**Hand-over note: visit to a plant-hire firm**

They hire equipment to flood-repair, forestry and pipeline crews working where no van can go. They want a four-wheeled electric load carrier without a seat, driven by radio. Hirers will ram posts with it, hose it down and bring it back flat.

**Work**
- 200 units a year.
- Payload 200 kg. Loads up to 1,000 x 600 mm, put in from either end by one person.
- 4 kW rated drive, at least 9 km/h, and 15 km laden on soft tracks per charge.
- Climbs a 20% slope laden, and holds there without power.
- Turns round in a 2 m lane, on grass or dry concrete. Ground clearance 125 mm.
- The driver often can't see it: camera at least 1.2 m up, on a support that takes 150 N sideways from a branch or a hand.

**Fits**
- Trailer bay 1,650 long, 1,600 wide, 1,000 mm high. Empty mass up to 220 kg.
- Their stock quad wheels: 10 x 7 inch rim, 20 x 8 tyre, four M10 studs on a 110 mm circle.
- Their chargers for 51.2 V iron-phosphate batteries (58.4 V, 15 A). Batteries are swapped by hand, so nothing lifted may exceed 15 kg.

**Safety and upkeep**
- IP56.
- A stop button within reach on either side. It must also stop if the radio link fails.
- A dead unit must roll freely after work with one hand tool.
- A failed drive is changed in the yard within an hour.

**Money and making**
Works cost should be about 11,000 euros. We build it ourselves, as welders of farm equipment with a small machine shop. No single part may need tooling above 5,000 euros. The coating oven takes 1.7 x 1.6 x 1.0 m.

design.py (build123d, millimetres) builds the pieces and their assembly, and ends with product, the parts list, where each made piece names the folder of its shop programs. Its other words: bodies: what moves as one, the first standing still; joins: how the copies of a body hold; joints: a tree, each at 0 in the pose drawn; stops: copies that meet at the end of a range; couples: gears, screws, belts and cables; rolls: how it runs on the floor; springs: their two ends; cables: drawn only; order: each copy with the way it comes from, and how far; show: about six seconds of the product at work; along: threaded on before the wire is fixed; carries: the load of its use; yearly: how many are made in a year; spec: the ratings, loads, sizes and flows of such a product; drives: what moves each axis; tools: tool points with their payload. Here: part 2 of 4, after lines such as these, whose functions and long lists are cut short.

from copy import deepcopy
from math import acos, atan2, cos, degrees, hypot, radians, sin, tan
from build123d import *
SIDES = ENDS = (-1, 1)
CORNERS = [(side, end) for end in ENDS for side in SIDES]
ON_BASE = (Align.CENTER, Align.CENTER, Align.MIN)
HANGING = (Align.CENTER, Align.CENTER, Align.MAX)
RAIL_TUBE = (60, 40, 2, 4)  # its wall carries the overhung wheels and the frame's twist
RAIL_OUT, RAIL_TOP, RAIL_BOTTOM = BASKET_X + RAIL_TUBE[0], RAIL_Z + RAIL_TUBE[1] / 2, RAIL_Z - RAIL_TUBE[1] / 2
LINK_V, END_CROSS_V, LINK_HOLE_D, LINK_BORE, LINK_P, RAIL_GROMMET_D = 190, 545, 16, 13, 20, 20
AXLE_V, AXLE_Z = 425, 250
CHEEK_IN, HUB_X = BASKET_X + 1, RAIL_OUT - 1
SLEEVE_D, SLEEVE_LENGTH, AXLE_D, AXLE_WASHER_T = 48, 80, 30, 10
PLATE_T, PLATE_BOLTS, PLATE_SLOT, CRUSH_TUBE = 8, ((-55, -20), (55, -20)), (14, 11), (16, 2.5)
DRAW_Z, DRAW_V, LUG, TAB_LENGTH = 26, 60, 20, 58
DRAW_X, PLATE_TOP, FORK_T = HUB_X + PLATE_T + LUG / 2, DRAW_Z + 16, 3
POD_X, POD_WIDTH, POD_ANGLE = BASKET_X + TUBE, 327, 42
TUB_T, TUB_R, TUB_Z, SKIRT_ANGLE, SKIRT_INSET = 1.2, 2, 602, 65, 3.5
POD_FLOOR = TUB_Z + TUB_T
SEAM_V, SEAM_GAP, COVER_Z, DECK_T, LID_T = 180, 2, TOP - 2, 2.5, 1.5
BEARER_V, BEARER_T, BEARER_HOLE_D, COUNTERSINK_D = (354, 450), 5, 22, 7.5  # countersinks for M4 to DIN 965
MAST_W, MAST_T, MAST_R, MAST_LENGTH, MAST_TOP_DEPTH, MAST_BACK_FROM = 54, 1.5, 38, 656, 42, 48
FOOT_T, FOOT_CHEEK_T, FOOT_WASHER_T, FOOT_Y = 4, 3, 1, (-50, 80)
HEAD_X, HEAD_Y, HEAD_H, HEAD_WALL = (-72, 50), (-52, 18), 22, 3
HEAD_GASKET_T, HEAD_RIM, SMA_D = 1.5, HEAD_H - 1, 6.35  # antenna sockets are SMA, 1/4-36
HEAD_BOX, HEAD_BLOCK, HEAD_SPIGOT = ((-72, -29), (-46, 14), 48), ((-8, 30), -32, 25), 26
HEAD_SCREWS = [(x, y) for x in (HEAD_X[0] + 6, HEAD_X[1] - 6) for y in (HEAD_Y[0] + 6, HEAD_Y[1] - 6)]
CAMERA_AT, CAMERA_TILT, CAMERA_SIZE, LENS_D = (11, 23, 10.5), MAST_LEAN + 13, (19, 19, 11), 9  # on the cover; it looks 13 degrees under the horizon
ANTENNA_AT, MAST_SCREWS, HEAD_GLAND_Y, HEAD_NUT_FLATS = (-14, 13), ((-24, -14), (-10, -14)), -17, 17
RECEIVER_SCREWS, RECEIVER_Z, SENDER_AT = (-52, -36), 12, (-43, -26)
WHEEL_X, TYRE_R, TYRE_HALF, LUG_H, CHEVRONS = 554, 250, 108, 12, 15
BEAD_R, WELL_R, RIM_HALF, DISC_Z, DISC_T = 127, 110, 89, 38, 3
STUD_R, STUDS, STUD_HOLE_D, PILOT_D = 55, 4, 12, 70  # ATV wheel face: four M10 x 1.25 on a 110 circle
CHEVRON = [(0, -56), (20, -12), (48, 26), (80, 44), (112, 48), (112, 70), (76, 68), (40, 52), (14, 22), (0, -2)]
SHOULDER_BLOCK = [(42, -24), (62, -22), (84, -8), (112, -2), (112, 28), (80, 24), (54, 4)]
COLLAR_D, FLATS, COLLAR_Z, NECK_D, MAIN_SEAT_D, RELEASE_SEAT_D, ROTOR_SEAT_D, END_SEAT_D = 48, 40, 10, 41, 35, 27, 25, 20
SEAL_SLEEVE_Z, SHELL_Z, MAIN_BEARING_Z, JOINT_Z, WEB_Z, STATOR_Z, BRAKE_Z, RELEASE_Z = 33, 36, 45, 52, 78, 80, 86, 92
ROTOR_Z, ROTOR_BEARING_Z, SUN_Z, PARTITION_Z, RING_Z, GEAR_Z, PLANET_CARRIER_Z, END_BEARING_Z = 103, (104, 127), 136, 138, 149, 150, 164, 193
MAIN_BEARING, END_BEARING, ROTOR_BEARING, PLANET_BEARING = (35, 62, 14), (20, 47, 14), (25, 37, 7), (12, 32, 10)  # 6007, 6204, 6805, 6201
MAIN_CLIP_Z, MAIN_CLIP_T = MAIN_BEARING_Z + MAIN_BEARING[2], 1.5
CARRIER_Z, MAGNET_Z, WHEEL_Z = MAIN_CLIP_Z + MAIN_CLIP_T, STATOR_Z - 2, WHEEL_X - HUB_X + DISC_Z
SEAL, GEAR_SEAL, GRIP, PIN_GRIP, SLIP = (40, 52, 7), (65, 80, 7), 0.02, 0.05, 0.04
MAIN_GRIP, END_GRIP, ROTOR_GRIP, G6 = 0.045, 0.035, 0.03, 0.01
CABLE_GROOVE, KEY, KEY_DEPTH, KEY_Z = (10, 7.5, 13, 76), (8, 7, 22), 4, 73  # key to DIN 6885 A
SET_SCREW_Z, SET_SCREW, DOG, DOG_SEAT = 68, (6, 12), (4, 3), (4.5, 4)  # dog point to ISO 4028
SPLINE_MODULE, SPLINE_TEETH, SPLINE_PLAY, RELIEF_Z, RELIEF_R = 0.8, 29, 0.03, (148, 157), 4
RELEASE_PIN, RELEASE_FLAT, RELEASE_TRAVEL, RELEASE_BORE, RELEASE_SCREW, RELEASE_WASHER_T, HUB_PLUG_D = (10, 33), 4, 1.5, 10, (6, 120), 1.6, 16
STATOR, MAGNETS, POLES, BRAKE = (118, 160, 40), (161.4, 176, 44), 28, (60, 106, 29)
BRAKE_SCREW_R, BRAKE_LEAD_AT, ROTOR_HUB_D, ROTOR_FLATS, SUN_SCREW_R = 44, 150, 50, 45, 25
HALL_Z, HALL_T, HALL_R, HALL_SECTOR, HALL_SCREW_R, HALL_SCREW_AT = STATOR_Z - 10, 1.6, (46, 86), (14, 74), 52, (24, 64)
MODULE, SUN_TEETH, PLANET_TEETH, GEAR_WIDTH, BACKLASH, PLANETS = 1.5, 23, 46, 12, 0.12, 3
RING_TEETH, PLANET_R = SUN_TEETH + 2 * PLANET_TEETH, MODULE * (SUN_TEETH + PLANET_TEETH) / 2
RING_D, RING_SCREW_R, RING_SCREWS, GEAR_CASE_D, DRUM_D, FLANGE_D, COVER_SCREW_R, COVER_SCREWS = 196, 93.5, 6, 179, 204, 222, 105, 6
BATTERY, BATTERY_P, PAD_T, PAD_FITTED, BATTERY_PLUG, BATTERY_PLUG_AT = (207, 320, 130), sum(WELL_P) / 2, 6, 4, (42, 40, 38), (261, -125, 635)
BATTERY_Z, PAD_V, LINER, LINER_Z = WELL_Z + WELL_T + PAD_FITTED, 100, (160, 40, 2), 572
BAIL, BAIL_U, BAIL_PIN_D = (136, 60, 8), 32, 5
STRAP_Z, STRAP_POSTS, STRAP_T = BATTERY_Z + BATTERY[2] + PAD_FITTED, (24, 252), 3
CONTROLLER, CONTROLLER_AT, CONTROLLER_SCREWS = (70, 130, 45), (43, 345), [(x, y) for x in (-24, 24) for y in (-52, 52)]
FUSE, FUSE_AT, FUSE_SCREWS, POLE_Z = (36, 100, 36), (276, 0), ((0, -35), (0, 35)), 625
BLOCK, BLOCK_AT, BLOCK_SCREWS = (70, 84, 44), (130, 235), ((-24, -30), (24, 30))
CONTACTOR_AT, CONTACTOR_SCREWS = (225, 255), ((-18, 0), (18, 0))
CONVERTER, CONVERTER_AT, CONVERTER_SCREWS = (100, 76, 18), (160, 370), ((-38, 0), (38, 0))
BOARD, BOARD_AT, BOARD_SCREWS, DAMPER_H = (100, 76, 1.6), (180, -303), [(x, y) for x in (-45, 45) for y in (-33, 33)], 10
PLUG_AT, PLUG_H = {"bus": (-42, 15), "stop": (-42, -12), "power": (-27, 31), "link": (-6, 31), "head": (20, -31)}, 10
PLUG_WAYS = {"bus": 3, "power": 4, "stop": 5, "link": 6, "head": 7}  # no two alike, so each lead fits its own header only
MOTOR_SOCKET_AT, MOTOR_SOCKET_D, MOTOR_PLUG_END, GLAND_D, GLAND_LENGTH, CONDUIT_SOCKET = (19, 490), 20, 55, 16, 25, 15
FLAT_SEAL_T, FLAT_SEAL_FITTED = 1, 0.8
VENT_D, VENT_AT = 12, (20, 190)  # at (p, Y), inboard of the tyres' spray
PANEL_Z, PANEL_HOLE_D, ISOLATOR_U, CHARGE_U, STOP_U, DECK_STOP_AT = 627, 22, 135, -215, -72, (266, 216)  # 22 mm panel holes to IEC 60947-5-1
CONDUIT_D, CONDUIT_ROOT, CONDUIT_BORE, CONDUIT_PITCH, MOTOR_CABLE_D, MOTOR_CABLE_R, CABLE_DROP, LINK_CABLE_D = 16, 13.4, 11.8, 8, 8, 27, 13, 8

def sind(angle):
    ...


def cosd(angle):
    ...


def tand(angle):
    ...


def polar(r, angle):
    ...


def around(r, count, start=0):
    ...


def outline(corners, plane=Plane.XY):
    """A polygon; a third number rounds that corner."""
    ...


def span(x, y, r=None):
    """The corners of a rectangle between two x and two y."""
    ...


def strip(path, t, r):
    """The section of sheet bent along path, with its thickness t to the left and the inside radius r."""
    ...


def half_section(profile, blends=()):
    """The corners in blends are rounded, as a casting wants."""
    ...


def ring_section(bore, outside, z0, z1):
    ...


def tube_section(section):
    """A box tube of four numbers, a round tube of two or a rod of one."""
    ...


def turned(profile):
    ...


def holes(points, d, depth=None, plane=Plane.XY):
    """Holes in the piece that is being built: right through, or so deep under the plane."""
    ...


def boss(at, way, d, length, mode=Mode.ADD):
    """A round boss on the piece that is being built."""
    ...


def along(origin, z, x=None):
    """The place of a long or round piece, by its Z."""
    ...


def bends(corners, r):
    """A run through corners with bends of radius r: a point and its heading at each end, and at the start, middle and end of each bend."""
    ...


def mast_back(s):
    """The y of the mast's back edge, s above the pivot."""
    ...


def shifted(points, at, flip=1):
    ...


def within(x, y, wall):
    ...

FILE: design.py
def make_head():
    """A tray for the receiver, with a box under one end for the video transmitter and a spigot that enters the mast."""
    box_x, box_y, box_depth = HEAD_BOX
    spigot = within((-MAST_W / 2, MAST_W / 2), (-MAST_R, mast_back(MAST_LENGTH)), MAST_T + 0.3)
    with BuildPart() as head:
        extrude(outline(span(HEAD_X, HEAD_Y, 3)), HEAD_RIM)
        extrude(outline(span(box_x, box_y, 3)), -box_depth)
        extrude(outline(span(*spigot, 3)), -HEAD_SPIGOT)
        chamfer(head.faces().filter_by(Axis.Z).sort_by(Axis.Z)[1].edges(), 1)
        extrude(outline(span(*within(HEAD_X, HEAD_Y, HEAD_WALL), 2), Plane.XY.offset(HEAD_WALL)), HEAD_H, mode=Mode.SUBTRACT)
        extrude(outline(span(*within(box_x, box_y, HEAD_WALL), 2), Plane.XY.offset(HEAD_WALL)), -box_depth, mode=Mode.SUBTRACT)
        # The spigot has a floor for the cable's gland, whose nut lies in a hexagonal well
        extrude(outline(shifted(around((HEAD_NUT_FLATS + 0.4) / 2 / cosd(30), 6), (0, HEAD_GLAND_Y)), Plane.XY.offset(HEAD_WALL)), -HEAD_SPIGOT, mode=Mode.SUBTRACT)
        holes([(0, HEAD_GLAND_Y)], 12.3)
        with Locations(*HEAD_SCREWS):
            Cylinder(4.5, HEAD_RIM, align=ON_BASE)
            Cylinder(2.8, HEAD_H, align=ON_BASE)
        holes(HEAD_SCREWS, 2.3, 12, Plane.XY.offset(HEAD_H))
        holes(MAST_SCREWS, 2.8, 12, Plane.YZ.offset(spigot[0][1]))
        holes([ANTENNA_AT], 6.5, plane=Plane.YZ)
        holes([(x, RECEIVER_Z) for x in RECEIVER_SCREWS], 3.4, HEAD_WALL, Plane.XZ.offset(-HEAD_Y[0]))
        holes([SENDER_AT], 3.4, HEAD_WALL, Plane.XZ.offset(-box_y[0]))
    return head.part


def make_head_gasket():  # drawn as cut; the cover presses it a third flat, down to the screw posts
    with BuildPart() as gasket:
        with BuildSketch():
            add(outline(span(HEAD_X, HEAD_Y, 3)))
            add(outline(span(*within(HEAD_X, HEAD_Y, HEAD_WALL), 2)), mode=Mode.SUBTRACT)
            with Locations(*HEAD_SCREWS):
                Circle(5.5)
                Circle(2.9, mode=Mode.SUBTRACT)
        extrude(amount=HEAD_GASKET_T)
    return gasket.part


LENS = along(CAMERA_AT, (0, cosd(CAMERA_TILT), -sind(CAMERA_TILT)), (1, 0, 0))


def hood_section(wall, x):
    """The camera's hood, so far inside its skin. Its face leans forward, to point the camera at the track"""
    rear, top = HEAD_BLOCK[1] + wall, HEAD_WALL + HEAD_BLOCK[2] - wall
    face = lambda z: CAMERA_AT[1] + (z - CAMERA_AT[2]) * tand(CAMERA_TILT) - wall / cosd(CAMERA_TILT)
    return outline([(rear, 0), (face(0), 0), (face(top), top), (rear, top)], Plane.YZ.offset(x + wall))


def make_head_cover():
    """The tray's cover, with the camera's hood on it."""
    left, right = HEAD_BLOCK[0]
    with BuildPart() as cover:
        extrude(outline(span(HEAD_X, HEAD_Y, 3)), HEAD_WALL)
        extrude(hood_section(0, left), right - left)
        chamfer(cover.faces().sort_by(Axis.Z)[-1].edges(), 2)
        extrude(hood_section(HEAD_WALL, left), right - left - 2 * HEAD_WALL, mode=Mode.SUBTRACT)
        holes(HEAD_SCREWS, 3.3)
        holes([(0, 0)], 12.3, HEAD_WALL, Plane(LENS))
    return cover.part


def make_head_gland():
    with BuildPart() as gland:
        revolve(half_section([(6, -8), (12, -8), (12, 5.5), (16.5, 5.5), (16.5, 20, 2.5), (6, 20)]), Axis.Z)
        add(nut(10, 15, 3.5))
    return gland.part


def make_head_gland_nut():
    return nut(12, HEAD_NUT_FLATS, 5)


def make_antenna():
    """An elbow stub antenna on its SMA bulkhead socket."""
    with BuildPart() as antenna:
        with BuildSketch():
            RegularPolygon(4, 6, major_radius=False)
        extrude(amount=9)
        Cylinder(SMA_D / 2, 9, align=HANGING)
        boss((0, 2, 5.5), (0, 1, 0), 6, 30)
    return antenna.part


# ---------------------------------------------------------------- Wheels

def both_sides(*half):
    """A wheel's section from the corners (r, z) of its outer half."""
    return outline([*half, *[(r, -z, *more) for r, z, *more in half[::-1]]], Plane.XZ)


def make_tyre():
    """A balloon carcass with chevron lugs, and a block on each shoulder between them."""
    base, lip = TYRE_R - LUG_H, BEAD_R + 14
    with BuildPart() as tread:
        revolve(both_sides((TYRE_R, 42, 120), (222, 97, 30), (196, TYRE_HALF), (191, 98), (210, 84), (base - 5, 38)), Axis.Z)
    with BuildPart() as pitch:
        with BuildSketch(Plane((0, 170, 0), x_dir=(0, 0, -1), z_dir=(0, 1, 0))):
            Polygon(*CHEVRON, *[(-u, w) for u, w in CHEVRON[-2:0:-1]], align=None)
            for way in (-1, 1):
                add(outline([(way * u, w) for u, w in SHOULDER_BLOCK]))
        extrude(amount=90)
        add(tread, mode=Mode.INTERSECT)
    with BuildPart() as tyre:
        revolve(both_sides((base, 39, 110), (213, 89, 30), (180, 105, 40), (lip, RIM_HALF), (BEAD_R + 2, RIM_HALF), (BEAD_R, RIM_HALF - 2), (BEAD_R, RIM_HALF - 12),
                           (180, 97), (206, 82), (base - 8, 36)), Axis.Z)
        add([deepcopy(pitch.part).rotate(Axis.Z, 360 * k / CHEVRONS) for k in range(CHEVRONS)])
    return tyre.part


def make_rim():
    lip = [(BEAD_R + 12, RIM_HALF + 8), (BEAD_R + 12, RIM_HALF), (BEAD_R, RIM_HALF), (BEAD_R, 45), (WELL_R, 30)]
    with BuildPart() as rim:
        revolve(outline(strip([*lip, *[(r, -z) for r, z in lip[::-1]]][::-1], 2, 2), Plane.XZ), Axis.Z)
        revolve(outline([(PILOT_D / 2 + 0.1, DISC_Z), (90, DISC_Z, 8), (WELL_R + 1, DISC_Z - 7), (WELL_R + 3, DISC_Z - 4.5), (90, DISC_Z + DISC_T, 8), (PILOT_D / 2 + 0.1, DISC_Z + DISC_T)], Plane.XZ), Axis.Z)
        holes(around(STUD_R, STUDS, 45), 11)
        holes(around(88, 2 * STUDS), 22, 10, Plane.XY.offset(DISC_Z + DISC_T))
        # The valve
        boss((0, BEAD_R - 7, DISC_Z + 1), (0, -cosd(60), sind(60)), 8, 24)
    return rim.part


def conduit_run(end):
    """From above the axle, round the side rail, up to the plug under the pod's floor; in the hub's frame, for a bracket whose nose is toward end."""
    plug = (MOTOR_SOCKET_AT[1] - AXLE_V, POD_X + MOTOR_SOCKET_AT[0] - HUB_X)
    run = [(0, PLATE_TOP + FORK_T / 2 - CONDUIT_PITCH, CABLE_DROP), (0, 80, CABLE_DROP), (108, 120, CABLE_DROP), (112, 192, CABLE_DROP),
           (plug[0], 196, plug[1]), (plug[0], TUB_Z - AXLE_Z - MOTOR_PLUG_END + CONDUIT_SOCKET, plug[1])]
    return [(end * v, up, out) for v, up, out in run]


def conduit(corners):
    run = [at for at, _ in bends(corners, MOTOR_CABLE_R)]
    with BuildLine() as line:
        for k in range(0, len(run) - 1, 3):
            Line(run[k], run[k + 1])
            if k + 3 < len(run):
                ThreePointArc(*run[k + 1:k + 4])
    path = line.wire()
    start, ribs = Plane(run[0], z_dir=(0, 1, 0)), int(path.length / CONDUIT_PITCH)
    with BuildPart() as hose:
        sweep(start * tube_section((CONDUIT_ROOT, (CONDUIT_ROOT - CONDUIT_BORE) / 2)), path)
        with Locations(*[path.location_at((k + 0.5) / ribs) for k in range(ribs)]):
            add(washer(CONDUIT_ROOT - 0.8, CONDUIT_D, 4).moved(Pos(0, 0, -2)))
    return hose.part


def make_conduit_fork():
    """Holds the conduit's lower end in its first groove, clear of the tyre"""
    with BuildPart() as fork:
        with BuildSketch():
            add(outline([(-12, 0), (12, 0), (12, CABLE_DROP + 11, 4), (-12, CABLE_DROP + 11, 4)]))
            with Locations((0, CABLE_DROP)):
                Circle(CONDUIT_ROOT / 2 + 0.2, mode=Mode.SUBTRACT)
                Rectangle(20, CONDUIT_ROOT - 2, align=(Align.MIN, Align.CENTER), mode=Mode.SUBTRACT)
        extrude(amount=FORK_T)
    return fork.part


def make_conduit_a():
    return conduit(conduit_run(1))


def make_conduit_b():
    return conduit(conduit_run(-1))


LINK_CONDUIT_Z = RAIL_TOP - CONDUIT_PITCH


def make_link_conduit():  # from the side rail straight up to the gland in the pod's floor
    return conduit([(0, 0, 0), (0, TUB_Z - GLAND_LENGTH + CONDUIT_SOCKET - LINK_CONDUIT_Z, 0)])


# ---------------------------------------------------------------- Hub drives

def tooth_flank(module, teeth, inner, outer, play):
    """Points (radius, angle from the tooth's middle) on an involute flank of 20 degrees."""
    pitch = module * teeth / 2
    base = pitch * cosd(20)
    involute = lambda r: degrees(tan(acos(base / r)) - acos(base / r))
    half, start = 90 / teeth - degrees(play / 2 / pitch) + involute(pitch), max(inner, base)
    return [(r, half - involute(r)) for r in (start + (outer - start) * (k / 4) ** 1.5 for k in range(5))]


def tooth_gaps(module, teeth, play, z):
    """What the hob takes from a blank, as a sketch at z."""
    root = module * (teeth / 2 - 1.25)
    flank = tooth_flank(module, teeth, root, module * (teeth / 2 + 1), play)
    foot = flank[0][1] + (0 if flank[0][0] == root else degrees(0.15 * module / root))
    with BuildSketch(Plane.XY.offset(z)) as sketch:
        Circle(module * teeth)
        with BuildLine():
            for middle in (360 * k / teeth for k in range(teeth)):
                for way in (-1, 1):
                    Spline(*[polar(r, middle + way * angle) for r, angle in flank])
                    if flank[0][0] > root:
                        Line(polar(root, middle + way * foot), polar(flank[0][0], middle + way * flank[0][1]))
                Line(polar(flank[-1][0], middle - flank[-1][1]), polar(flank[-1][0], middle + flank[-1][1]))
                Line(polar(root, middle + foot), polar(root, middle + 360 / teeth - foot))
        make_face(mode=Mode.SUBTRACT)
    return sketch.sketch


def broached(module, teeth, play, start):
    """A bore with inner teeth, whose first gap lies start pitches round; its flanks are so nearly straight that two facets hold them within 0.05."""
    flank = tooth_flank(module, teeth, module * (teeth / 2 - 0.8), module * (teeth / 2 + 1.25), -play)
    side = [flank[0], flank[3], flank[4]]
    return [polar(r, 360 * (k + start) / teeth + way * angle) for k in range(teeth) for way in (-1, 1) for r, angle in side[::-way]]


AXLE_TAIL, AXLE_TIP, ROTOR_CLIP_Z = 2 - SLEEVE_LENGTH, END_BEARING_Z + END_BEARING[2], ROTOR_BEARING_Z[1] + ROTOR_BEARING[2]
AXLE_BOLT_DEPTH, CLIP_T = 42, 1.2
ROTOR_CLIPS = (ROTOR_CLIP_Z, PLANET_CARRIER_Z - CLIP_T)
SPLINE_D, RELIEF_D = SPLINE_MODULE * (SPLINE_TEETH + 2), SPLINE_MODULE * (SPLINE_TEETH - 2.5) - 0.1
AXLE_PROFILE = [
    (0, AXLE_TAIL + AXLE_BOLT_DEPTH), (16, AXLE_TAIL + AXLE_BOLT_DEPTH), (16, AXLE_TAIL, 0.5), (AXLE_D - SLIP, AXLE_TAIL, 1), (AXLE_D - SLIP, 0),
    (COLLAR_D, 0, 0.5), (COLLAR_D, COLLAR_Z, 1), (NECK_D, COLLAR_Z), (NECK_D, SEAL_SLEEVE_Z, 0.5),
    (MAIN_SEAT_D - G6, SEAL_SLEEVE_Z), (MAIN_SEAT_D - G6, MAIN_CLIP_Z), (33, MAIN_CLIP_Z), (33, MAIN_CLIP_Z + 1.6),  # groove to DIN 471
    (MAIN_SEAT_D - SLIP, MAIN_CLIP_Z + 1.6), (MAIN_SEAT_D - SLIP, BRAKE_Z - 4), (RELEASE_SEAT_D, BRAKE_Z), (RELEASE_SEAT_D, ROTOR_BEARING_Z[0], 0.3),
    (ROTOR_SEAT_D - G6, ROTOR_BEARING_Z[0]), (ROTOR_SEAT_D - G6, ROTOR_CLIP_Z), (23.9, ROTOR_CLIP_Z), (23.9, ROTOR_CLIP_Z + 1.3),  # groove to DIN 471
    (ROTOR_SEAT_D - SLIP, ROTOR_CLIP_Z + 1.3), (ROTOR_SEAT_D - SLIP, RELIEF_Z[0]), (SPLINE_D, RELIEF_Z[1]),
    (SPLINE_D, PLANET_CARRIER_Z - 1.3), (23.9, PLANET_CARRIER_Z - 1.3), (23.9, PLANET_CARRIER_Z), (SPLINE_D, PLANET_CARRIER_Z),  # groove to DIN 471
    (SPLINE_D, END_BEARING_Z, 0.8), (END_SEAT_D - G6, END_BEARING_Z), (END_SEAT_D - G6, AXLE_TIP, 1), (RELEASE_BORE, AXLE_TIP), (RELEASE_BORE, RELEASE_Z + 2), (0, RELEASE_Z + 2)]
KEY_SEAT, RELEASE_SLOT, FLATS_END = MAIN_SEAT_D / 2 - KEY_DEPTH, RELEASE_PIN[0] + 0.1, COLLAR_Z + 1


def make_axle():
    """It stands still, drawn by its collar onto the face of the sleeve. The motor's cable lies potted in the groove on top, under the seal's sleeve and the main bearing.
    The spline holds the planet carrier against 240 Nm with 25 MPa on its flanks. The brake's release screw lies in the bore, and its pin in the slot.
    The blind hole in its side takes the set screw's dog, which holds the stator carrier against the release's pull."""
    width, floor, start, stop = CABLE_GROOVE
    with BuildPart() as axle:
        revolve(half_section(AXLE_PROFILE), Axis.Z)
        with BuildSketch(Plane.XZ):  # room for the hob to run out
            with Locations((RELIEF_D / 2 + RELIEF_R, sum(RELIEF_Z) / 2)):
                SlotCenterToCenter(RELIEF_Z[1] - RELIEF_Z[0], 2 * RELIEF_R, rotation=90)
        revolve(axis=Axis.Z, mode=Mode.SUBTRACT)
        extrude(tooth_gaps(SPLINE_MODULE, SPLINE_TEETH, SPLINE_PLAY, RELIEF_Z[1]), END_BEARING_Z - RELIEF_Z[1], mode=Mode.SUBTRACT)
        with Locations((FLATS / 2 + 5, 0, 0), (-FLATS / 2 - 5, 0, 0)):
            Box(10, COLLAR_D, FLATS_END, align=ON_BASE, mode=Mode.SUBTRACT)
        with BuildSketch(Plane.XZ.offset(-floor)):
            SlotCenterPoint((0, (start + stop) / 2), (0, stop - width / 2), width)
        extrude(amount=-NECK_D, mode=Mode.SUBTRACT)
        with BuildSketch(Plane.XZ.offset(KEY_SEAT)):
            with Locations((0, KEY_Z)):
                SlotOverall(KEY[2], KEY[0], rotation=90)
        extrude(amount=KEY[1], mode=Mode.SUBTRACT)
        boss((-MAIN_SEAT_D / 2, 0, SET_SCREW_Z), (1, 0, 0), *DOG_SEAT, Mode.SUBTRACT)
        with BuildSketch(Plane.YZ):
            with Locations((0, RELEASE_Z + RELEASE_TRAVEL / 2)):
                SlotOverall(RELEASE_SLOT + RELEASE_TRAVEL, RELEASE_SLOT, rotation=90)
        extrude(amount=MAIN_SEAT_D, both=True, mode=Mode.SUBTRACT)
    return axle.part


CABLE_Y, POTTING_END = CABLE_GROOVE[1] + CABLE_GROOVE[0] / 2, MAIN_CLIP_Z - 2


def make_potting():
    """Fills the groove round the cable, so that no water passes under the seal's sleeve."""
    width, floor = CABLE_GROOVE[:2]
    with BuildPart() as potting:
        with BuildSketch():
            Circle((MAIN_SEAT_D - G6) / 2)
            add(outline(span((-width / 2, width / 2), (floor, MAIN_SEAT_D))), mode=Mode.INTERSECT)
            with Locations((0, CABLE_Y)):
                Circle(MOTOR_CABLE_D / 2, mode=Mode.SUBTRACT)
        extrude(amount=POTTING_END - SEAL_SLEEVE_Z)
    return potting.part


def make_axle_washer():  # thick enough to bridge the sleeve's bore under the bolt's 75 kN
    return washer(17, SLEEVE_D - 4, AXLE_WASHER_T)

def make_torque_plate():
    """It slides on its slots: the draw bolt pulls it hard against one flat of the collar before its own bolts are tightened, so the axle has no backlash."""
    (bolt_v, bolt_z), reach = PLATE_BOLTS[1], PLATE_BOLTS[1][0] + 17
    with BuildPart() as plate:
        with BuildSketch():
            add(outline(span((-reach, reach), (bolt_z - 17, PLATE_TOP), 12)))
            with BuildSketch(mode=Mode.SUBTRACT):
                Circle(COLLAR_D / 2 + 0.5)
                Rectangle(FLATS + 0.3, 2 * COLLAR_D, mode=Mode.INTERSECT)
            with Locations(*PLATE_BOLTS):
                SlotOverall(*PLATE_SLOT, mode=Mode.SUBTRACT)
            with Locations((0, PLATE_TOP)):  # room for the conduit's end
                RectangleRounded(CONDUIT_D, 2 * CONDUIT_PITCH, 2, mode=Mode.SUBTRACT)
        extrude(amount=PLATE_T)
    return plate.part


def make_draw_lug():
    with BuildPart() as lug:
        Box(LUG, LUG, LUG)
        holes([(0, 0)], 10)
    return lug.part


SEAL_SLEEVE_PROFILE = [(MAIN_SEAT_D + GRIP, 0, 0.5), (SEAL[0], 0, 0.3), (SEAL[0], MAIN_BEARING_Z - SEAL_SLEEVE_Z, 1), (MAIN_SEAT_D + GRIP, MAIN_BEARING_Z - SEAL_SLEEVE_Z, 0.3)]


def make_seal_sleeve():
    return turned(SEAL_SLEEVE_PROFILE)


def lip_seal(bore, outside, width):
    return turned([(bore + 2, 0), (outside + 0.04, 0), (outside + 0.04, width, 0.5), (outside - 3, width), (outside - 3, 2), (bore + 4, 2), (bore + 3, width - 1), (bore - 0.04, width - 2), (bore + 2, 2)])


def make_shaft_seal():
    return lip_seal(*SEAL)


def make_gear_seal():
    return lip_seal(*GEAR_SEAL)


SHELL_SEAT, SHELL_JOINT, SHELL_RIM_T, SHELL_SPIGOT, SHELL_BOSS = MAIN_BEARING_Z - SHELL_Z, JOINT_Z - SHELL_Z, 8, 9, 28.5
O_RING_Z, O_RING_D, MAIN_SEAT = JOINT_Z + SHELL_SPIGOT / 2, RING_D - 3, MAIN_BEARING[1] - MAIN_GRIP
SHELL_OUTSIDE, SHELL_INSIDE = [(81, 3), (180, 3), (190, SHELL_JOINT - SHELL_RIM_T)], [(185, SHELL_JOINT + SHELL_SPIGOT), (183, 12), (176, 8), (78, 8), (76, SHELL_BOSS)]
SHELL_BLENDS = (*SHELL_OUTSIDE[:2], *SHELL_INSIDE[1:4])
HUB_SHELL_PROFILE = [
    (SEAL[1], 0, 0.8), (75, 0), *SHELL_OUTSIDE, (FLANGE_D, SHELL_JOINT - SHELL_RIM_T, 0.5), (FLANGE_D, SHELL_JOINT, 0.5), (RING_D - 0.1, SHELL_JOINT),
    (RING_D - 0.1, O_RING_Z - SHELL_Z - 1.25), (O_RING_D, O_RING_Z - SHELL_Z - 1.25), (O_RING_D, O_RING_Z - SHELL_Z + 1.25), (RING_D - 0.1, O_RING_Z - SHELL_Z + 1.25),
    (RING_D - 0.1, SHELL_JOINT + SHELL_SPIGOT, 0.8), *SHELL_INSIDE,
    (MAIN_SEAT, SHELL_BOSS, 0.8), (MAIN_SEAT, MAIN_CLIP_Z - SHELL_Z + 2.15), (65, MAIN_CLIP_Z - SHELL_Z + 2.15), (65, MAIN_CLIP_Z - SHELL_Z),  # groove to DIN 472
    (MAIN_SEAT, MAIN_CLIP_Z - SHELL_Z), (MAIN_SEAT, SHELL_SEAT), (SEAL[1], SHELL_SEAT)]


def make_hub_shell():
    """The hub's inboard wall. It is so shallow that the stator's terminals lie open until the cover goes on."""
    with BuildPart() as shell:
        revolve(half_section(HUB_SHELL_PROFILE, SHELL_BLENDS), Axis.Z)
        holes(around(COVER_SCREW_R, COVER_SCREWS), 5.5)
    return shell.part


COVER_FLANGE, COVER_WALL, COVER_RECESS, RING_TAP_DEPTH, END_SEAT = 11, 10, (34, 4.5), 13, END_BEARING[1] - END_GRIP
COVER_SEAT, COVER_FACE, COVER_BEARING, COVER_TIP = GEAR_Z + GEAR_WIDTH - JOINT_Z, WHEEL_Z - JOINT_Z, END_BEARING_Z - JOINT_Z, AXLE_TIP + 19 - JOINT_Z
COVER_FLOOR, COVER_STOP = COVER_FACE - COVER_WALL, COVER_BEARING + END_BEARING[2] + 0.5
COVER_NOSE = [(PILOT_D, COVER_FACE), (PILOT_D, COVER_FACE + 6), (60, COVER_FACE + 14), (60, COVER_STOP + 5), (28, COVER_STOP + 10), (28, COVER_TIP)]
HUB_COVER_PROFILE = [
    (RING_D, 0, 1), (FLANGE_D, 0, 0.5), (FLANGE_D, COVER_FLANGE), (DRUM_D, COVER_FLANGE), (DRUM_D, COVER_FACE - 12), (DRUM_D - 8, COVER_FACE - 8), (142, COVER_FACE - 4), (134, COVER_FACE),
    *COVER_NOSE, (HUB_PLUG_D, COVER_TIP), (HUB_PLUG_D, COVER_STOP + COVER_RECESS[1]), (COVER_RECESS[0], COVER_STOP + COVER_RECESS[1]), (COVER_RECESS[0], COVER_STOP),
    (END_SEAT, COVER_STOP), (END_SEAT, COVER_BEARING - 1), (END_BEARING[1] + 1, COVER_BEARING - 3), (END_BEARING[1] + 1, COVER_FLOOR, 1), (130, COVER_FLOOR),
    (GEAR_CASE_D - 8, COVER_FLOOR - 2), (GEAR_CASE_D, COVER_FLOOR - 6), (GEAR_CASE_D, COVER_SEAT), (RING_D, COVER_SEAT)]
RING_SCREWS_AT = around(RING_SCREW_R, RING_SCREWS)


def make_hub_cover():
    """The drum that carries the wheel and holds the gears. It is bored all through, and fits in the drop well of the rim."""
    with BuildPart() as cover:
        revolve(half_section(HUB_COVER_PROFILE), Axis.Z)
        holes(around(COVER_SCREW_R, COVER_SCREWS), 5, COVER_FLANGE, Plane.XY.offset(COVER_FLANGE))
        holes(RING_SCREWS_AT, 4, RING_TAP_DEPTH, Plane.XY.offset(COVER_SEAT + RING_TAP_DEPTH))
        holes(around(STUD_R, STUDS, 45), STUD_HOLE_D)
    return cover.part


PARTITION_RIM, PARTITION_WEB = RING_Z - PARTITION_Z, (5, 8)
PARTITION_PROFILE = [
    (GEAR_SEAL[1], 0, 0.5), (GEAR_SEAL[1] + 8, 0, 0.5), (GEAR_SEAL[1] + 8, PARTITION_WEB[0]), (RING_D - 0.1, PARTITION_WEB[0], 0.5), (RING_D - 0.1, PARTITION_RIM, 0.5),
    (GEAR_CASE_D, PARTITION_RIM), (GEAR_CASE_D - 6, PARTITION_WEB[1]), (GEAR_SEAL[1] - 4, PARTITION_WEB[1]), (GEAR_SEAL[1] - 4, GEAR_SEAL[2]), (GEAR_SEAL[1], GEAR_SEAL[2])]


def make_partition():
    """Shuts the gears' grease off from the motor and the dry brake. Its lip seal runs on the sun's flange, and the rotor's sealed bearings close the way along the axle."""
    with BuildPart() as partition:
        revolve(half_section(PARTITION_PROFILE), Axis.Z)
        holes(RING_SCREWS_AT, 4.5)
    return partition.part


CARRIER_WEB, CARRIER_CUP, CARRIER_LENGTH, CARRIER_NECK_D = WEB_Z - CARRIER_Z, BRAKE_Z - CARRIER_Z, STATOR_Z + STATOR[2] - CARRIER_Z, 54
STATOR_CARRIER_PROFILE = [
    (MAIN_SEAT_D, 0, 0.5), (46, 0), (CARRIER_NECK_D, 3), (CARRIER_NECK_D, CARRIER_WEB), (124, CARRIER_WEB, 0.5), (124, STATOR_Z - CARRIER_Z), (STATOR[0] - SLIP, STATOR_Z - CARRIER_Z),
    (STATOR[0] - SLIP, CARRIER_LENGTH, 0.8), (BRAKE[1] + 5, CARRIER_LENGTH, 0.5), (BRAKE[1] + 5, CARRIER_CUP), (MAIN_SEAT_D, CARRIER_CUP, 0.5)]
HALL_SCREWS = [polar(HALL_SCREW_R, angle) for angle in HALL_SCREW_AT]
KEYWAY = KEY[1] - KEY_DEPTH + 0.3


def make_stator_carrier():
    with BuildPart() as carrier:
        revolve(half_section(STATOR_CARRIER_PROFILE), Axis.Z)
        extrude(outline(span((-KEY[0] / 2, KEY[0] / 2), (-MAIN_SEAT_D / 2 - KEYWAY, 0))), CARRIER_CUP, mode=Mode.SUBTRACT)
        # The cable's cores rise through a slot in the neck.
        extrude(outline(span((-CABLE_GROOVE[0] / 2, CABLE_GROOVE[0] / 2), (0, CARRIER_NECK_D))), CARRIER_WEB - 2, mode=Mode.SUBTRACT)
        holes([*around(BRAKE_SCREW_R, 3), polar(BRAKE_SCREW_R, BRAKE_LEAD_AT)], 5.5)
        holes(HALL_SCREWS, 3)
        boss((0, 0, SET_SCREW_Z - CARRIER_Z), (-1, 0, 0), SET_SCREW[0], CARRIER_NECK_D, Mode.SUBTRACT)
    return carrier.part


STATOR_SLOTS, WINDING, TERMINAL_R = 24, 9, 66


def make_stator():
    bore, outside, stack = STATOR
    with BuildPart() as stator:
        revolve(ring_section(bore, outside, 0, stack), Axis.Z)
        with PolarLocations(outside / 2, STATOR_SLOTS, 180 / STATOR_SLOTS):
            Box(5, 3, stack, align=ON_BASE, mode=Mode.SUBTRACT)
        with BuildSketch():  # the coils
            with PolarLocations((bore + outside) / 4 + 1, STATOR_SLOTS):
                RectangleRounded(13, 15, 3)
        extrude(amount=stack + WINDING)
        with BuildSketch():
            with PolarLocations((bore + outside) / 4 + 1, STATOR_SLOTS):
                RectangleRounded(13, 15, 3)
        extrude(amount=-WINDING)
        with Locations((0, TERMINAL_R + 5, -WINDING + 1)):
            Box(18, 10, 12, align=HANGING)
    return stator.part


def make_magnet_ring():
    bore, outside, length = MAGNETS
    with BuildPart() as ring:
        revolve(ring_section(bore, outside, 0, length), Axis.Z)
        with PolarLocations(bore / 2, POLES):  # the gaps between its magnets
            Box(6, 2.5, length, align=ON_BASE, mode=Mode.SUBTRACT)
    return ring.part


DISC_AT, DISC_D, YOKE_AT, YOKE_T = 20, 92, RELEASE_Z + RELEASE_FLAT - BRAKE_Z, 2.5


def make_brake():
    bore, outside, length = BRAKE
    with BuildPart() as brake:
        revolve(half_section([(bore, 0), (outside, 0, 0.5), (outside, length, 1), (bore, length)]), Axis.Z)
        revolve(ring_section(bore, DISC_D + 2, DISC_AT - 0.2, DISC_AT + 4.2), Axis.Z, mode=Mode.SUBTRACT)
        revolve(ring_section(bore, bore + 4, YOKE_AT, YOKE_AT + YOKE_T + RELEASE_TRAVEL), Axis.Z, mode=Mode.SUBTRACT)
        holes(around(BRAKE_SCREW_R, 3), 5, 12, Plane.XY.offset(12))
    return brake.part


def make_brake_yoke():
    """The brake's hand release: drawn outward, it levers the armature off the disc. Its cup keeps the release pin centred."""
    cup = RELEASE_PIN[1] + 1.5
    return turned([(cup, -3), (cup + 4, -3), (cup + 4, 0), (BRAKE[0] + 3.8, 0), (BRAKE[0] + 3.8, YOKE_T), (RELEASE_SEAT_D + 0.3, YOKE_T), (RELEASE_SEAT_D + 0.3, 0), (cup, 0)])


RELEASE_PIN_PROFILE = [(0, -RELEASE_PIN[1] / 2), (RELEASE_PIN[0], -RELEASE_PIN[1] / 2, 0.3), (RELEASE_PIN[0], RELEASE_PIN[1] / 2, 0.3), (0, RELEASE_PIN[1] / 2)]


def make_release_pin():
    """A cross nut in the axle's slot. A turn and a half of the release screw draws it outward, and the yoke on its flat: the wheel then rolls without power."""
    with BuildPart() as pin:
        revolve(half_section(RELEASE_PIN_PROFILE), Axis.Z)
        split(bisect_by=Plane.YZ.offset(-RELEASE_FLAT))
        holes([(0, 0)], RELEASE_SCREW[0], plane=Plane.YZ)
    return pin.part


def make_brake_disc():
    with BuildPart() as disc:
        revolve(half_section([(0, DISC_AT - 2), (BRAKE[0] - 2, DISC_AT - 2), (BRAKE[0] - 2, DISC_AT), (DISC_D, DISC_AT), (DISC_D, DISC_AT + 4), (BRAKE[0] - 2, DISC_AT + 4), (BRAKE[0] - 2, BRAKE[2]), (0, BRAKE[2])]), Axis.Z)
        with BuildSketch():
            Circle(ROTOR_HUB_D / 2 + 0.05)
            Rectangle(2 * ROTOR_HUB_D, ROTOR_FLATS + 0.1, mode=Mode.INTERSECT)
        extrude(amount=BRAKE[2], mode=Mode.SUBTRACT)
    return disc.part


ROTOR_LENGTH, ROTOR_RIM, ROTOR_SEAT, ROTOR_BOSS = SUN_Z - ROTOR_Z, 2, MAGNET_Z + MAGNETS[2] - ROTOR_Z, BRAKE_Z + BRAKE[2] + 2 - ROTOR_Z
ROTOR_D, ROTOR_WEB, ROTOR_POCKET_D, SUN_FLANGE_D, ROTOR_WINDOWS = 181, 5, 168, GEAR_SEAL[0], (58, 6, 36)
ROTOR_SHOULDERS = (ROTOR_BEARING_Z[0] + ROTOR_BEARING[2] - ROTOR_Z, ROTOR_BEARING_Z[1] - ROTOR_Z)
ROTOR_BLANK_PROFILE = [
    (ROTOR_BEARING[1] - ROTOR_GRIP, 0, 0.5), (ROTOR_HUB_D, 0, 1), (ROTOR_HUB_D, ROTOR_RIM), (ROTOR_D, ROTOR_RIM, 0.5), (ROTOR_D, ROTOR_LENGTH, 1), (ROTOR_BEARING[1] - ROTOR_GRIP, ROTOR_LENGTH, 0.5),
    (ROTOR_BEARING[1] - ROTOR_GRIP, ROTOR_SHOULDERS[1]), (34, ROTOR_SHOULDERS[1]), (34, ROTOR_SHOULDERS[0]), (ROTOR_BEARING[1] - ROTOR_GRIP, ROTOR_SHOULDERS[0])]
SUN_SCREWS, SUN_TAP_DEPTH = around(SUN_SCREW_R, 6), 15


def make_rotor_cup():
    with BuildPart() as cup:
        revolve(half_section(ROTOR_BLANK_PROFILE), Axis.Z)
        floor = ROTOR_LENGTH - ROTOR_WEB
        revolve(half_section([(ROTOR_HUB_D, ROTOR_RIM), (MAGNETS[1] + 2 * SLIP, ROTOR_RIM), (MAGNETS[1] + 2 * SLIP, ROTOR_SEAT), (ROTOR_POCKET_D, ROTOR_SEAT), (ROTOR_POCKET_D, floor),
                              (SUN_FLANGE_D, floor), (SUN_FLANGE_D, ROTOR_BOSS), (ROTOR_HUB_D, ROTOR_BOSS)]), Axis.Z, mode=Mode.SUBTRACT)
        with Locations((0, ROTOR_FLATS / 2 + 3, 0), (0, -ROTOR_FLATS / 2 - 3, 0)):  # the brake's disc slides on two flats
            Box(ROTOR_HUB_D, 6, ROTOR_BOSS, align=ON_BASE, mode=Mode.SUBTRACT)
        holes(around(*ROTOR_WINDOWS[:2]), ROTOR_WINDOWS[2])
        holes(SUN_SCREWS, 5, SUN_TAP_DEPTH, Plane.XY.offset(ROTOR_LENGTH))
    return cup.part


SUN_TEETH_Z, SUN_FLANGE_T, SUN_NECK_D, SUN_BORE = (RING_Z - SUN_Z, GEAR_Z - SUN_Z + GEAR_WIDTH), 9, 29, ROTOR_SEAT_D + 0.5
SUN_PROFILE = [
    (SUN_BORE, 0.5), (SUN_NECK_D + GRIP, 0.5, 0.5), (SUN_NECK_D + GRIP, SUN_FLANGE_T), (30.5, SUN_FLANGE_T),
    (MODULE * (SUN_TEETH + 2), SUN_TEETH_Z[0]), (MODULE * (SUN_TEETH + 2), SUN_TEETH_Z[1], 0.5), (SUN_BORE, SUN_TEETH_Z[1], 0.3)]
SUN_FLANGE_PROFILE = [
    (34, -1.8), (ROTOR_BEARING[1] - 0.08, -1.8, 0.3), (ROTOR_BEARING[1] - 0.08, 0), (SUN_FLANGE_D, 0), (SUN_FLANGE_D, SUN_FLANGE_T, 1), (SUN_NECK_D, SUN_FLANGE_T, 0.5), (SUN_NECK_D, 0.5), (34, 0.5)]
SEAT_CORNER = 0.5
PLANET_PROFILE = [
    (PLANET_BEARING[1] - GRIP, 0, 0.8), (MODULE * (PLANET_TEETH + 2), 0), (MODULE * (PLANET_TEETH + 2), GEAR_WIDTH), (28, GEAR_WIDTH), (28, PLANET_BEARING[2]), (PLANET_BEARING[1] - GRIP, PLANET_BEARING[2], SEAT_CORNER)]
PLANET_HOLES, PLANET_HOLE_D = around(23.5, 8), 9


def cut_gear(profile, teeth, z):
    with BuildPart() as gear:
        revolve(half_section(profile), Axis.Z)
        extrude(tooth_gaps(MODULE, teeth, BACKLASH, z[0]), z[1] - z[0], mode=Mode.SUBTRACT)
    return gear.part


def make_sun_gear():
    return cut_gear(SUN_PROFILE, SUN_TEETH, (SUN_FLANGE_T, SUN_TEETH_Z[1]))


def make_sun_flange():
    """The hobbed sun is pressed into it and welded. The gear seal runs on its ground rim."""
    with BuildPart() as flange:
        revolve(half_section(SUN_FLANGE_PROFILE), Axis.Z)
        holes(SUN_SCREWS, 5.5)
    return flange.part


def make_planet_gear():
    with BuildPart() as planet:
        add(cut_gear(PLANET_PROFILE, PLANET_TEETH, (0, GEAR_WIDTH)))
        holes(PLANET_HOLES, PLANET_HOLE_D)
    return planet.part


RING_WIDTH, RING_BORE = GEAR_Z + GEAR_WIDTH - RING_Z, MODULE * (RING_TEETH - 2)
RING_PROFILE = [(RING_BORE, 0), (RING_D - 0.1, 0, 0.5), (RING_D - 0.1, RING_WIDTH, 0.5), (RING_BORE, RING_WIDTH)]
RING_GAPS, SPLINE_GAPS = broached(MODULE, RING_TEETH, BACKLASH, 0.5), broached(SPLINE_MODULE, SPLINE_TEETH, SPLINE_PLAY, 0)


def make_ring_gear():
    with BuildPart() as ring:
        revolve(half_section(RING_PROFILE), Axis.Z)
        extrude(outline(RING_GAPS), RING_WIDTH, mode=Mode.SUBTRACT)
        holes(RING_SCREWS_AT, 4.5)
    return ring.part


PLANET_PLATE_T, PLANET_HUB_D, PIN_D, PIN_FOOT_D, SPLINE_BORE = 9, 40, PLANET_BEARING[0], 14, 21.6
PLANET_CARRIER_LENGTH, PIN_SEAT = END_BEARING_Z - PLANET_CARRIER_Z, GEAR_Z - PLANET_CARRIER_Z
PLANET_CARRIER_PROFILE = [
    (SPLINE_BORE, 0, 0.8), (2 * PLANET_R + 26, 0, 0.5), (2 * PLANET_R + 26, PLANET_PLATE_T, 2), (PLANET_HUB_D, PLANET_PLATE_T), (PLANET_HUB_D, PLANET_CARRIER_LENGTH - 3),
    (28.5, PLANET_CARRIER_LENGTH), (SPLINE_BORE, PLANET_CARRIER_LENGTH, 0.5)]
PLANET_PIN_PROFILE = [
    (0, PIN_SEAT - 2.5), (PIN_D - G6, PIN_SEAT - 2.5, 0.5), (PIN_D - G6, PIN_SEAT - 1.1), (11.5, PIN_SEAT - 1.1), (11.5, PIN_SEAT), (PIN_D - G6, PIN_SEAT),  # groove to DIN 471
    (PIN_D - G6, PIN_SEAT + PLANET_BEARING[2]), (17, PIN_SEAT + PLANET_BEARING[2]), (17, 0), (PIN_FOOT_D + PIN_GRIP, 0), (PIN_FOOT_D + PIN_GRIP, PLANET_PLATE_T, 0.5), (0, PLANET_PLATE_T)]
CARRIER_WINDOWS = (44, PLANETS, 25)


def make_planet_carrier():
    with BuildPart() as carrier:
        revolve(half_section(PLANET_CARRIER_PROFILE), Axis.Z)
        extrude(outline(SPLINE_GAPS), PLANET_CARRIER_LENGTH, mode=Mode.SUBTRACT)
        holes(around(PLANET_R, PLANETS), PIN_FOOT_D)
        holes(around(*CARRIER_WINDOWS[:2], 60), CARRIER_WINDOWS[2])
    return carrier.part


def make_planet_pin():
    return turned(PLANET_PIN_PROFILE)


def make_key():
    with BuildPart() as key:
        with BuildSketch():
            SlotOverall(KEY[2], KEY[0])
        extrude(amount=KEY[1])
    return key.part


HALL_OUTLINE = [polar(HALL_R[0], HALL_SECTOR[0]), *[polar(HALL_R[1], angle) for angle in range(HALL_SECTOR[0], HALL_SECTOR[1] + 1, 15)], polar(HALL_R[0], HALL_SECTOR[1])]


HALL_PLUG_AT, HALL_PLUG = polar(56, sum(HALL_SECTOR) / 2), (4.5, 14, 8)


def make_hall_plug():
    """A JST PH header with its keyed plug in it."""
    with BuildPart() as plug:
        Box(*HALL_PLUG[:2], 6, align=HANGING)
        Box(HALL_PLUG[0] - 1, HALL_PLUG[1] - 2, HALL_PLUG[2], align=HANGING)
    return plug.part


def make_hall_board():
    with BuildPart() as board:
        extrude(outline(HALL_OUTLINE), HALL_T)
        holes(HALL_SCREWS, 3.2)
    return board.part


# ---------------------------------------------------------------- Electrics

def cased(size, screws, r=4):
    """A rounded case with M5 holes in its underside."""
    with BuildPart() as case:
        with BuildSketch():
            RectangleRounded(*size[:2], r)
        extrude(amount=size[2])
        chamfer(case.faces().sort_by(Axis.Z)[-1].edges(), 1.5)
        if screws:
            holes(screws, 5, 9, Plane.XY.offset(9))
    return case.part


# Where leads meet each unit, in its own frame: the mouth of the socket, the way it faces, and the lead's diameter
PLUG_MOUTH, CHARGE_AT = BATTERY_PLUG_AT[1] + BATTERY_PLUG[1] / 2 + 3, (90, -130, BATTERY[2] + 7)
BATTERY_PORTS = {"plus": ((FUSE_AT[0] - BATTERY_P, PLUG_MOUTH, POLE_Z - BATTERY_Z), (0, 1, 0), 9), "minus": ((250 - BATTERY_P, PLUG_MOUTH, 646 - BATTERY_Z), (0, 1, 0), 9),
                 "charge": ((CHARGE_AT[0], CHARGE_AT[1] - 13, CHARGE_AT[2]), (0, -1, 0), 6)}
CONTROLLER_PORTS = {"motor": ((0, 70, 35), (0, 1, 0), MOTOR_CABLE_D), "power": ((0, -70, 20), (0, -1, 0), 10), "left": ((-24, -70, 35), (0, -1, 0), 4), "right": ((24, -70, 35), (0, -1, 0), 4)}
FUSE_PORTS = {"in": ((0, -55, POLE_Z - POD_FLOOR), (0, -1, 0), 9), "out": ((0, 55, POLE_Z - POD_FLOOR), (0, 1, 0), 9)}
BLOCK_PORTS = {"plus": ((40, 20, 32), (1, 0, 0), 9), "minus": ((40, -30, 27), (1, 0, 0), 9), "return": ((10, 47, 9), (0, 1, 0), 4),
               "short": ((-40, 0, 20), (-1, 0, 0), 10), "long": ((-40, -15, 15), (-1, 0, 0), 10)}
CONTACTOR_PORTS = {name: ((*polar(31, angle), h), (*polar(1, angle), 0), d) for name, angle, h, d in (
    ("in", 0, 32, 9), ("out", 180, 32, 9), ("tap", 90, 44, 4), ("drives", 225, 46, 4), ("link", 270, 44, LINK_CABLE_D), ("stop", 315, 46, 4))}
CONVERTER_PORTS = {name: ((x, -43, 9), (0, -1, 0), 4) for name, x in (("in", 35), ("return", -20), ("out", -35))}
ISOLATOR_PORTS = {"in": ((-24, 0, -20), (-1, 0, 0), 9), "out": ((24, 0, -20), (1, 0, 0), 9)}


def sockets(ports, length=7):
    for at, facing, d in ports.values():
        boss(at, -Vector(facing), d + 2, length)


def make_battery():
    """One type serves both pods. Its two-pole plug is keyed and stands over the pod's floor, so the pack goes in one way only."""
    lug, r = BAIL[0] / 2 + BAIL[2] / 2 + 0.2, BAIL[2] / 2
    with BuildPart() as pack:
        add(cased(BATTERY, (), 6))
        with Locations(Vector(BATTERY_PLUG_AT) - (BATTERY_P, 0, BATTERY_Z)):
            Box(*BATTERY_PLUG)
        with Locations((*CHARGE_AT[:2], BATTERY[2])):
            Box(22, 20, 14, align=ON_BASE)
        sockets(BATTERY_PORTS)
        for side, end in CORNERS:  # a lug for each handle's pin, with a stop for the raised handle
            plan = [(lug + 6, BAIL_U - 10), (lug + 6, BAIL_U + 6), (lug, BAIL_U + 6), (lug, BAIL_U - r), (lug - 2 * r, BAIL_U - r), (lug - 2 * r, BAIL_U - 10)]
            extrude(outline([(side * x, end * y) for x, y in plan], Plane.XY.offset(BATTERY[2])), 10, dir=(0, 0, 1))
        holes([(end * BAIL_U, BATTERY[2] + r) for end in ENDS], BAIL_PIN_D + 0.2, 2 * lug + 12, Plane.YZ.offset(lug + 6))
    return pack.part


def make_battery_handle():
    """A folding bail, which leaves 55 mm for the hand."""
    half, reach, d = BAIL[0] / 2, BAIL[1], BAIL[2]
    with BuildPart() as bail:
        with BuildLine():
            FilletPolyline((-half, 0), (-half, reach), (half, reach), (half, 0), radius=15)
        with BuildSketch(Plane.XZ), Locations((-half, 0)):
            Circle(d / 2 - 0.1)
        sweep()
        for side in SIDES:
            boss((side * (half - d / 2), 0, 0), (side, 0, 0), d, d)
            boss((side * half, 0, 0), (side, 0, 0), BAIL_PIN_D, d / 2 + 6)
    return bail.part


def make_battery_pad():  # drawn as cut; the strap presses it a third flat
    with BuildPart() as pad:
        with BuildSketch():
            RectangleRounded(BATTERY[0] - 12, 40, 4)
        extrude(amount=PAD_T)
    return pad.part


def make_well_liner():  # a bumper, a millimetre clear of the pack: the strap alone holds that
    with BuildPart() as liner:
        with BuildSketch():
            RectangleRounded(*LINER[:2], 4)
        extrude(amount=LINER[2])
    return liner.part


def make_battery_strap():
    with BuildPart() as strap:
        with BuildSketch():
            RectangleRounded(STRAP_POSTS[1] - STRAP_POSTS[0] + 20, 40, 8)
        extrude(amount=STRAP_T)
        holes([(p - BATTERY_P, 0) for p in STRAP_POSTS], 6.6)
    return strap.part


STRAP_POST_LENGTH, STRAP_TAP_DEPTH = STRAP_Z - POD_FLOOR, 14
STRAP_POST_PROFILE = [(0, 0), (10, 0, 0.3), (10, STRAP_POST_LENGTH, 0.3), (6, STRAP_POST_LENGTH), (6, STRAP_POST_LENGTH - STRAP_TAP_DEPTH), (0, STRAP_POST_LENGTH - STRAP_TAP_DEPTH)]


def make_strap_post():
    return turned(STRAP_POST_PROFILE)


def make_motor_controller():
    with BuildPart() as controller:
        add(cased(CONTROLLER, CONTROLLER_SCREWS))
        with Locations((0, 0, CONTROLLER[2])), GridLocations(8, 0, 7, 1):  # cooling ribs
            Box(4, CONTROLLER[1] - 16, 5, align=HANGING, mode=Mode.SUBTRACT)
        sockets(CONTROLLER_PORTS)
    return controller.part


def make_pack_fuse():
    with BuildPart() as fuse:
        add(cased(FUSE, FUSE_SCREWS))
        sockets(FUSE_PORTS)
    return fuse.part


def make_fuse_block():
    with BuildPart() as block:
        add(cased(BLOCK, BLOCK_SCREWS))
        sockets(BLOCK_PORTS)
        with Locations(*[(0, y, BLOCK[2]) for y in (0, -15)]):  # the two branch fuses
            Box(42, 12, 3, align=ON_BASE)
    return block.part


def make_contactor():
    with BuildPart() as contactor:
        add(cased((58, 40, 12), CONTACTOR_SCREWS))
        with Locations((0, 0, 10)):
            Cylinder(26, 42, align=ON_BASE)
        chamfer(contactor.faces().sort_by(Axis.Z)[-1].edges(), 2)
        sockets(CONTACTOR_PORTS)
    return contactor.part


def make_converter():
    with BuildPart() as converter:
        add(cased(CONVERTER, CONVERTER_SCREWS))
        with Locations((0, 0, CONVERTER[2])), GridLocations(0, 8, 1, 7):
            Box(60, 4, 5, align=HANGING, mode=Mode.SUBTRACT)
        sockets(CONVERTER_PORTS)
    return converter.part


def make_control_board():
    with BuildPart() as board:
        Box(*BOARD, align=ON_BASE)
        holes(BOARD_SCREWS, 3.2)
    return board.part


def board_plug(ways):
    """A JST XH header with its keyed plug in it."""
    with BuildPart() as plug:
        Box(2.5 * ways + 2.4, 5.75, 7, align=ON_BASE)
        Box(2.5 * ways + 0.8, 4.4, PLUG_H, align=ON_BASE)
    return plug.part


def make_bus_plug():
    return board_plug(PLUG_WAYS["bus"])


def make_short_plug():
    return board_plug(PLUG_WAYS["power"])


def make_stop_plug():
    return board_plug(PLUG_WAYS["stop"])


def make_long_plug():
    return board_plug(PLUG_WAYS["link"])


def make_head_plug():
    return board_plug(PLUG_WAYS["head"])


def make_board_damper():
    return turned([(0, 4.5), (3, 4.5), (3, 0), (8, 0), (8, DAMPER_H), (3, DAMPER_H), (3, DAMPER_H - 4.5), (0, DAMPER_H - 4.5)])


def make_stop_button():
    return turned([(0, -34), (20, -34, 1), (20, -12), (PANEL_HOLE_D, -12), (PANEL_HOLE_D, FLAT_SEAL_FITTED), (29, FLAT_SEAL_FITTED), (29, 5, 1), (18, 5), (18, 12), (38, 13), (38, 19, 4), (0, 22)])


def make_isolator():
    with BuildPart() as isolator:
        revolve(half_section([(0, -33), (34, -33, 2), (34, -TUB_T - FLAT_SEAL_FITTED), (PANEL_HOLE_D, -TUB_T - FLAT_SEAL_FITTED), (PANEL_HOLE_D, 9, 1), (10, 9), (10, 16), (0, 16)]), Axis.Z)
        extrude(outline(span((-10, 10), (14, 30), 3), Plane.XZ), 3, both=True)  # its key
        sockets(ISOLATOR_PORTS, 10)
    return isolator.part


def make_charge_socket():
    return turned([(0, -26), (18, -26, 1), (18, -12), (PANEL_HOLE_D, -12), (PANEL_HOLE_D, FLAT_SEAL_FITTED), (30, FLAT_SEAL_FITTED), (30, 3), (26, 3), (26, 14, 2), (0, 14)])


def make_panel_seal():  # drawn as sold; the flange presses it a fifth flat
    return washer(PANEL_HOLE_D, 29, FLAT_SEAL_T)


def make_isolator_seal():  # drawn as sold; the switch's body presses it a fifth flat
    return washer(PANEL_HOLE_D, 34, FLAT_SEAL_T)


def make_gland_seal():  # drawn as sold; the gland presses it a fifth flat
    return washer(GLAND_D, GLAND_D + 3, FLAT_SEAL_T)


def make_socket_seal():  # drawn as sold; the flange presses it a fifth flat
    return washer(MOTOR_SOCKET_D, MOTOR_SOCKET_D + 6, FLAT_SEAL_T)


def make_panel_nut():
    return nut(PANEL_HOLE_D, 27, 4)


def grommet(d, grip, bore):
    """It snaps into a hole of d in a wall so thick."""
    return turned([(bore, -2), (d + 4, -2, 1), (d + 4, 0), (d, 0), (d, grip), (d + 3, grip), (d + 3, grip + 1.5, 1), (bore, grip + 1.5)])


def make_rail_grommet():
    """Its lip lies in a groove of the conduit."""
    with BuildPart() as ring:
        add(grommet(RAIL_GROMMET_D, RAIL_TUBE[2], CONDUIT_ROOT))
        boss((0, 0, RAIL_TUBE[2]), (0, 0, 1), CONDUIT_D, 2, Mode.SUBTRACT)
    return ring.part


def make_link_grommet():
    """Lines the hole in the rail's inner wall. It goes in through the drain, and the draw wire pulls it home"""
    return grommet(LINK_HOLE_D, RAIL_TUBE[2], LINK_BORE)


def make_mast_grommet():
    return grommet(12, FOOT_T + DECK_T, 6)


def make_bearer_grommet():
    return grommet(BEARER_HOLE_D, BEARER_T, 16)

def make_gland():  # drawn tight on its cable
    with BuildPart() as gland:
        revolve(half_section([(LINK_CABLE_D, -8), (GLAND_D, -8), (GLAND_D, FLAT_SEAL_FITTED), (15.2, 3.5), (15.2, 5.5), (21.2, 5.5), (21.2, GLAND_LENGTH, 1.5), (LINK_CABLE_D, GLAND_LENGTH)]), Axis.Z)
        holes([(0, 0)], CONDUIT_D - 0.04, CONDUIT_SOCKET, Plane.XY.offset(GLAND_LENGTH))
        add(nut(12, 19, 3).moved(Pos(0, 0, FLAT_SEAL_FITTED)))
    return gland.part


SOCKET_FLANGE, SOCKET_END = 4, 16


def make_motor_socket():
    return turned([(0, -8), (MOTOR_SOCKET_D, -8, 0.5), (MOTOR_SOCKET_D, FLAT_SEAL_FITTED), (MOTOR_SOCKET_D + 6, FLAT_SEAL_FITTED), (MOTOR_SOCKET_D + 6, SOCKET_FLANGE, 0.5),
                   (MOTOR_SOCKET_D, SOCKET_FLANGE), (MOTOR_SOCKET_D, SOCKET_END, 0.5), (0, SOCKET_END)])


def make_socket_nut():
    return nut(MOTOR_SOCKET_D, 24, 5)


def make_motor_plug():  # its coupling nut turns on it
    mouth, floor = SOCKET_FLANGE + 2, MOTOR_PLUG_END - CONDUIT_SOCKET
    return turned([(0, SOCKET_END), (MOTOR_SOCKET_D, SOCKET_END), (MOTOR_SOCKET_D, mouth), (26, mouth, 1), (26, 24, 1), (21, 24), (21, MOTOR_PLUG_END, 1),
                   (CONDUIT_D - 0.04, MOTOR_PLUG_END), (CONDUIT_D - 0.04, floor), (0, floor)])


def make_gland_nut():
    return nut(GLAND_D, 20, 5)


def make_vent():
    """The pod breathes through a membrane between the bore and the windows in the head, which keeps water out"""
    with BuildPart() as vent:
        revolve(half_section([(0, 2), (7, 2), (7, -8), (VENT_D, -8, 0.5), (VENT_D, 6), (0, 6)]), Axis.Z)
        add(nut(VENT_D - 2, 17, 6))
        with Locations((0, 0, 3.5)), PolarLocations(0, 3, 30):
            Box(20, 3, 2, mode=Mode.SUBTRACT)
    return vent.part


def make_vent_nut():
    return nut(VENT_D, 17, 5)


def make_camera():
    with BuildPart() as camera:
        Box(*CAMERA_SIZE, align=HANGING)
        holes([(0, 0)], 12, 7)
    return camera.part


def make_lens_ring():
    """The lens's barrel, with a sealing lock ring that clamps the hood against the camera."""
    return turned([(LENS_D, -HEAD_WALL - 6), (12, -HEAD_WALL - 6), (12, 0), (16, 0), (16, 3, 0.5), (12, 3), (12, 6, 0.5), (LENS_D, 6)])


def make_lens_glass():
    with BuildPart() as glass:
        Cylinder(LENS_D / 2, 4, align=ON_BASE)
    return glass.part


def radio(size, screws):
    with BuildPart() as module:
        Box(*size, align=ON_BASE)
        chamfer(module.faces().sort_by(Axis.Z)[-1].edges(), 1)
        holes(screws, 3, 6, Plane.XY.offset(6))
    return module.part


RECEIVER, SENDER = (30, 16, 9), (30, 34, 16)
RECEIVER_HOLES, SENDER_HOLE = [(x - sum(RECEIVER_SCREWS) / 2, 0) for x in RECEIVER_SCREWS], (SENDER_AT[0] - sum(HEAD_BOX[0]) / 2, 0)


def make_receiver():
    return radio(RECEIVER, RECEIVER_HOLES)


def make_video_sender():
    return radio(SENDER, [SENDER_HOLE])


# ---------------------------------------------------------------- Standard parts

def washer(bore, outside, t):
    with BuildPart() as ring:
        revolve(ring_section(bore, outside, 0, t), Axis.Z)
    return ring.part
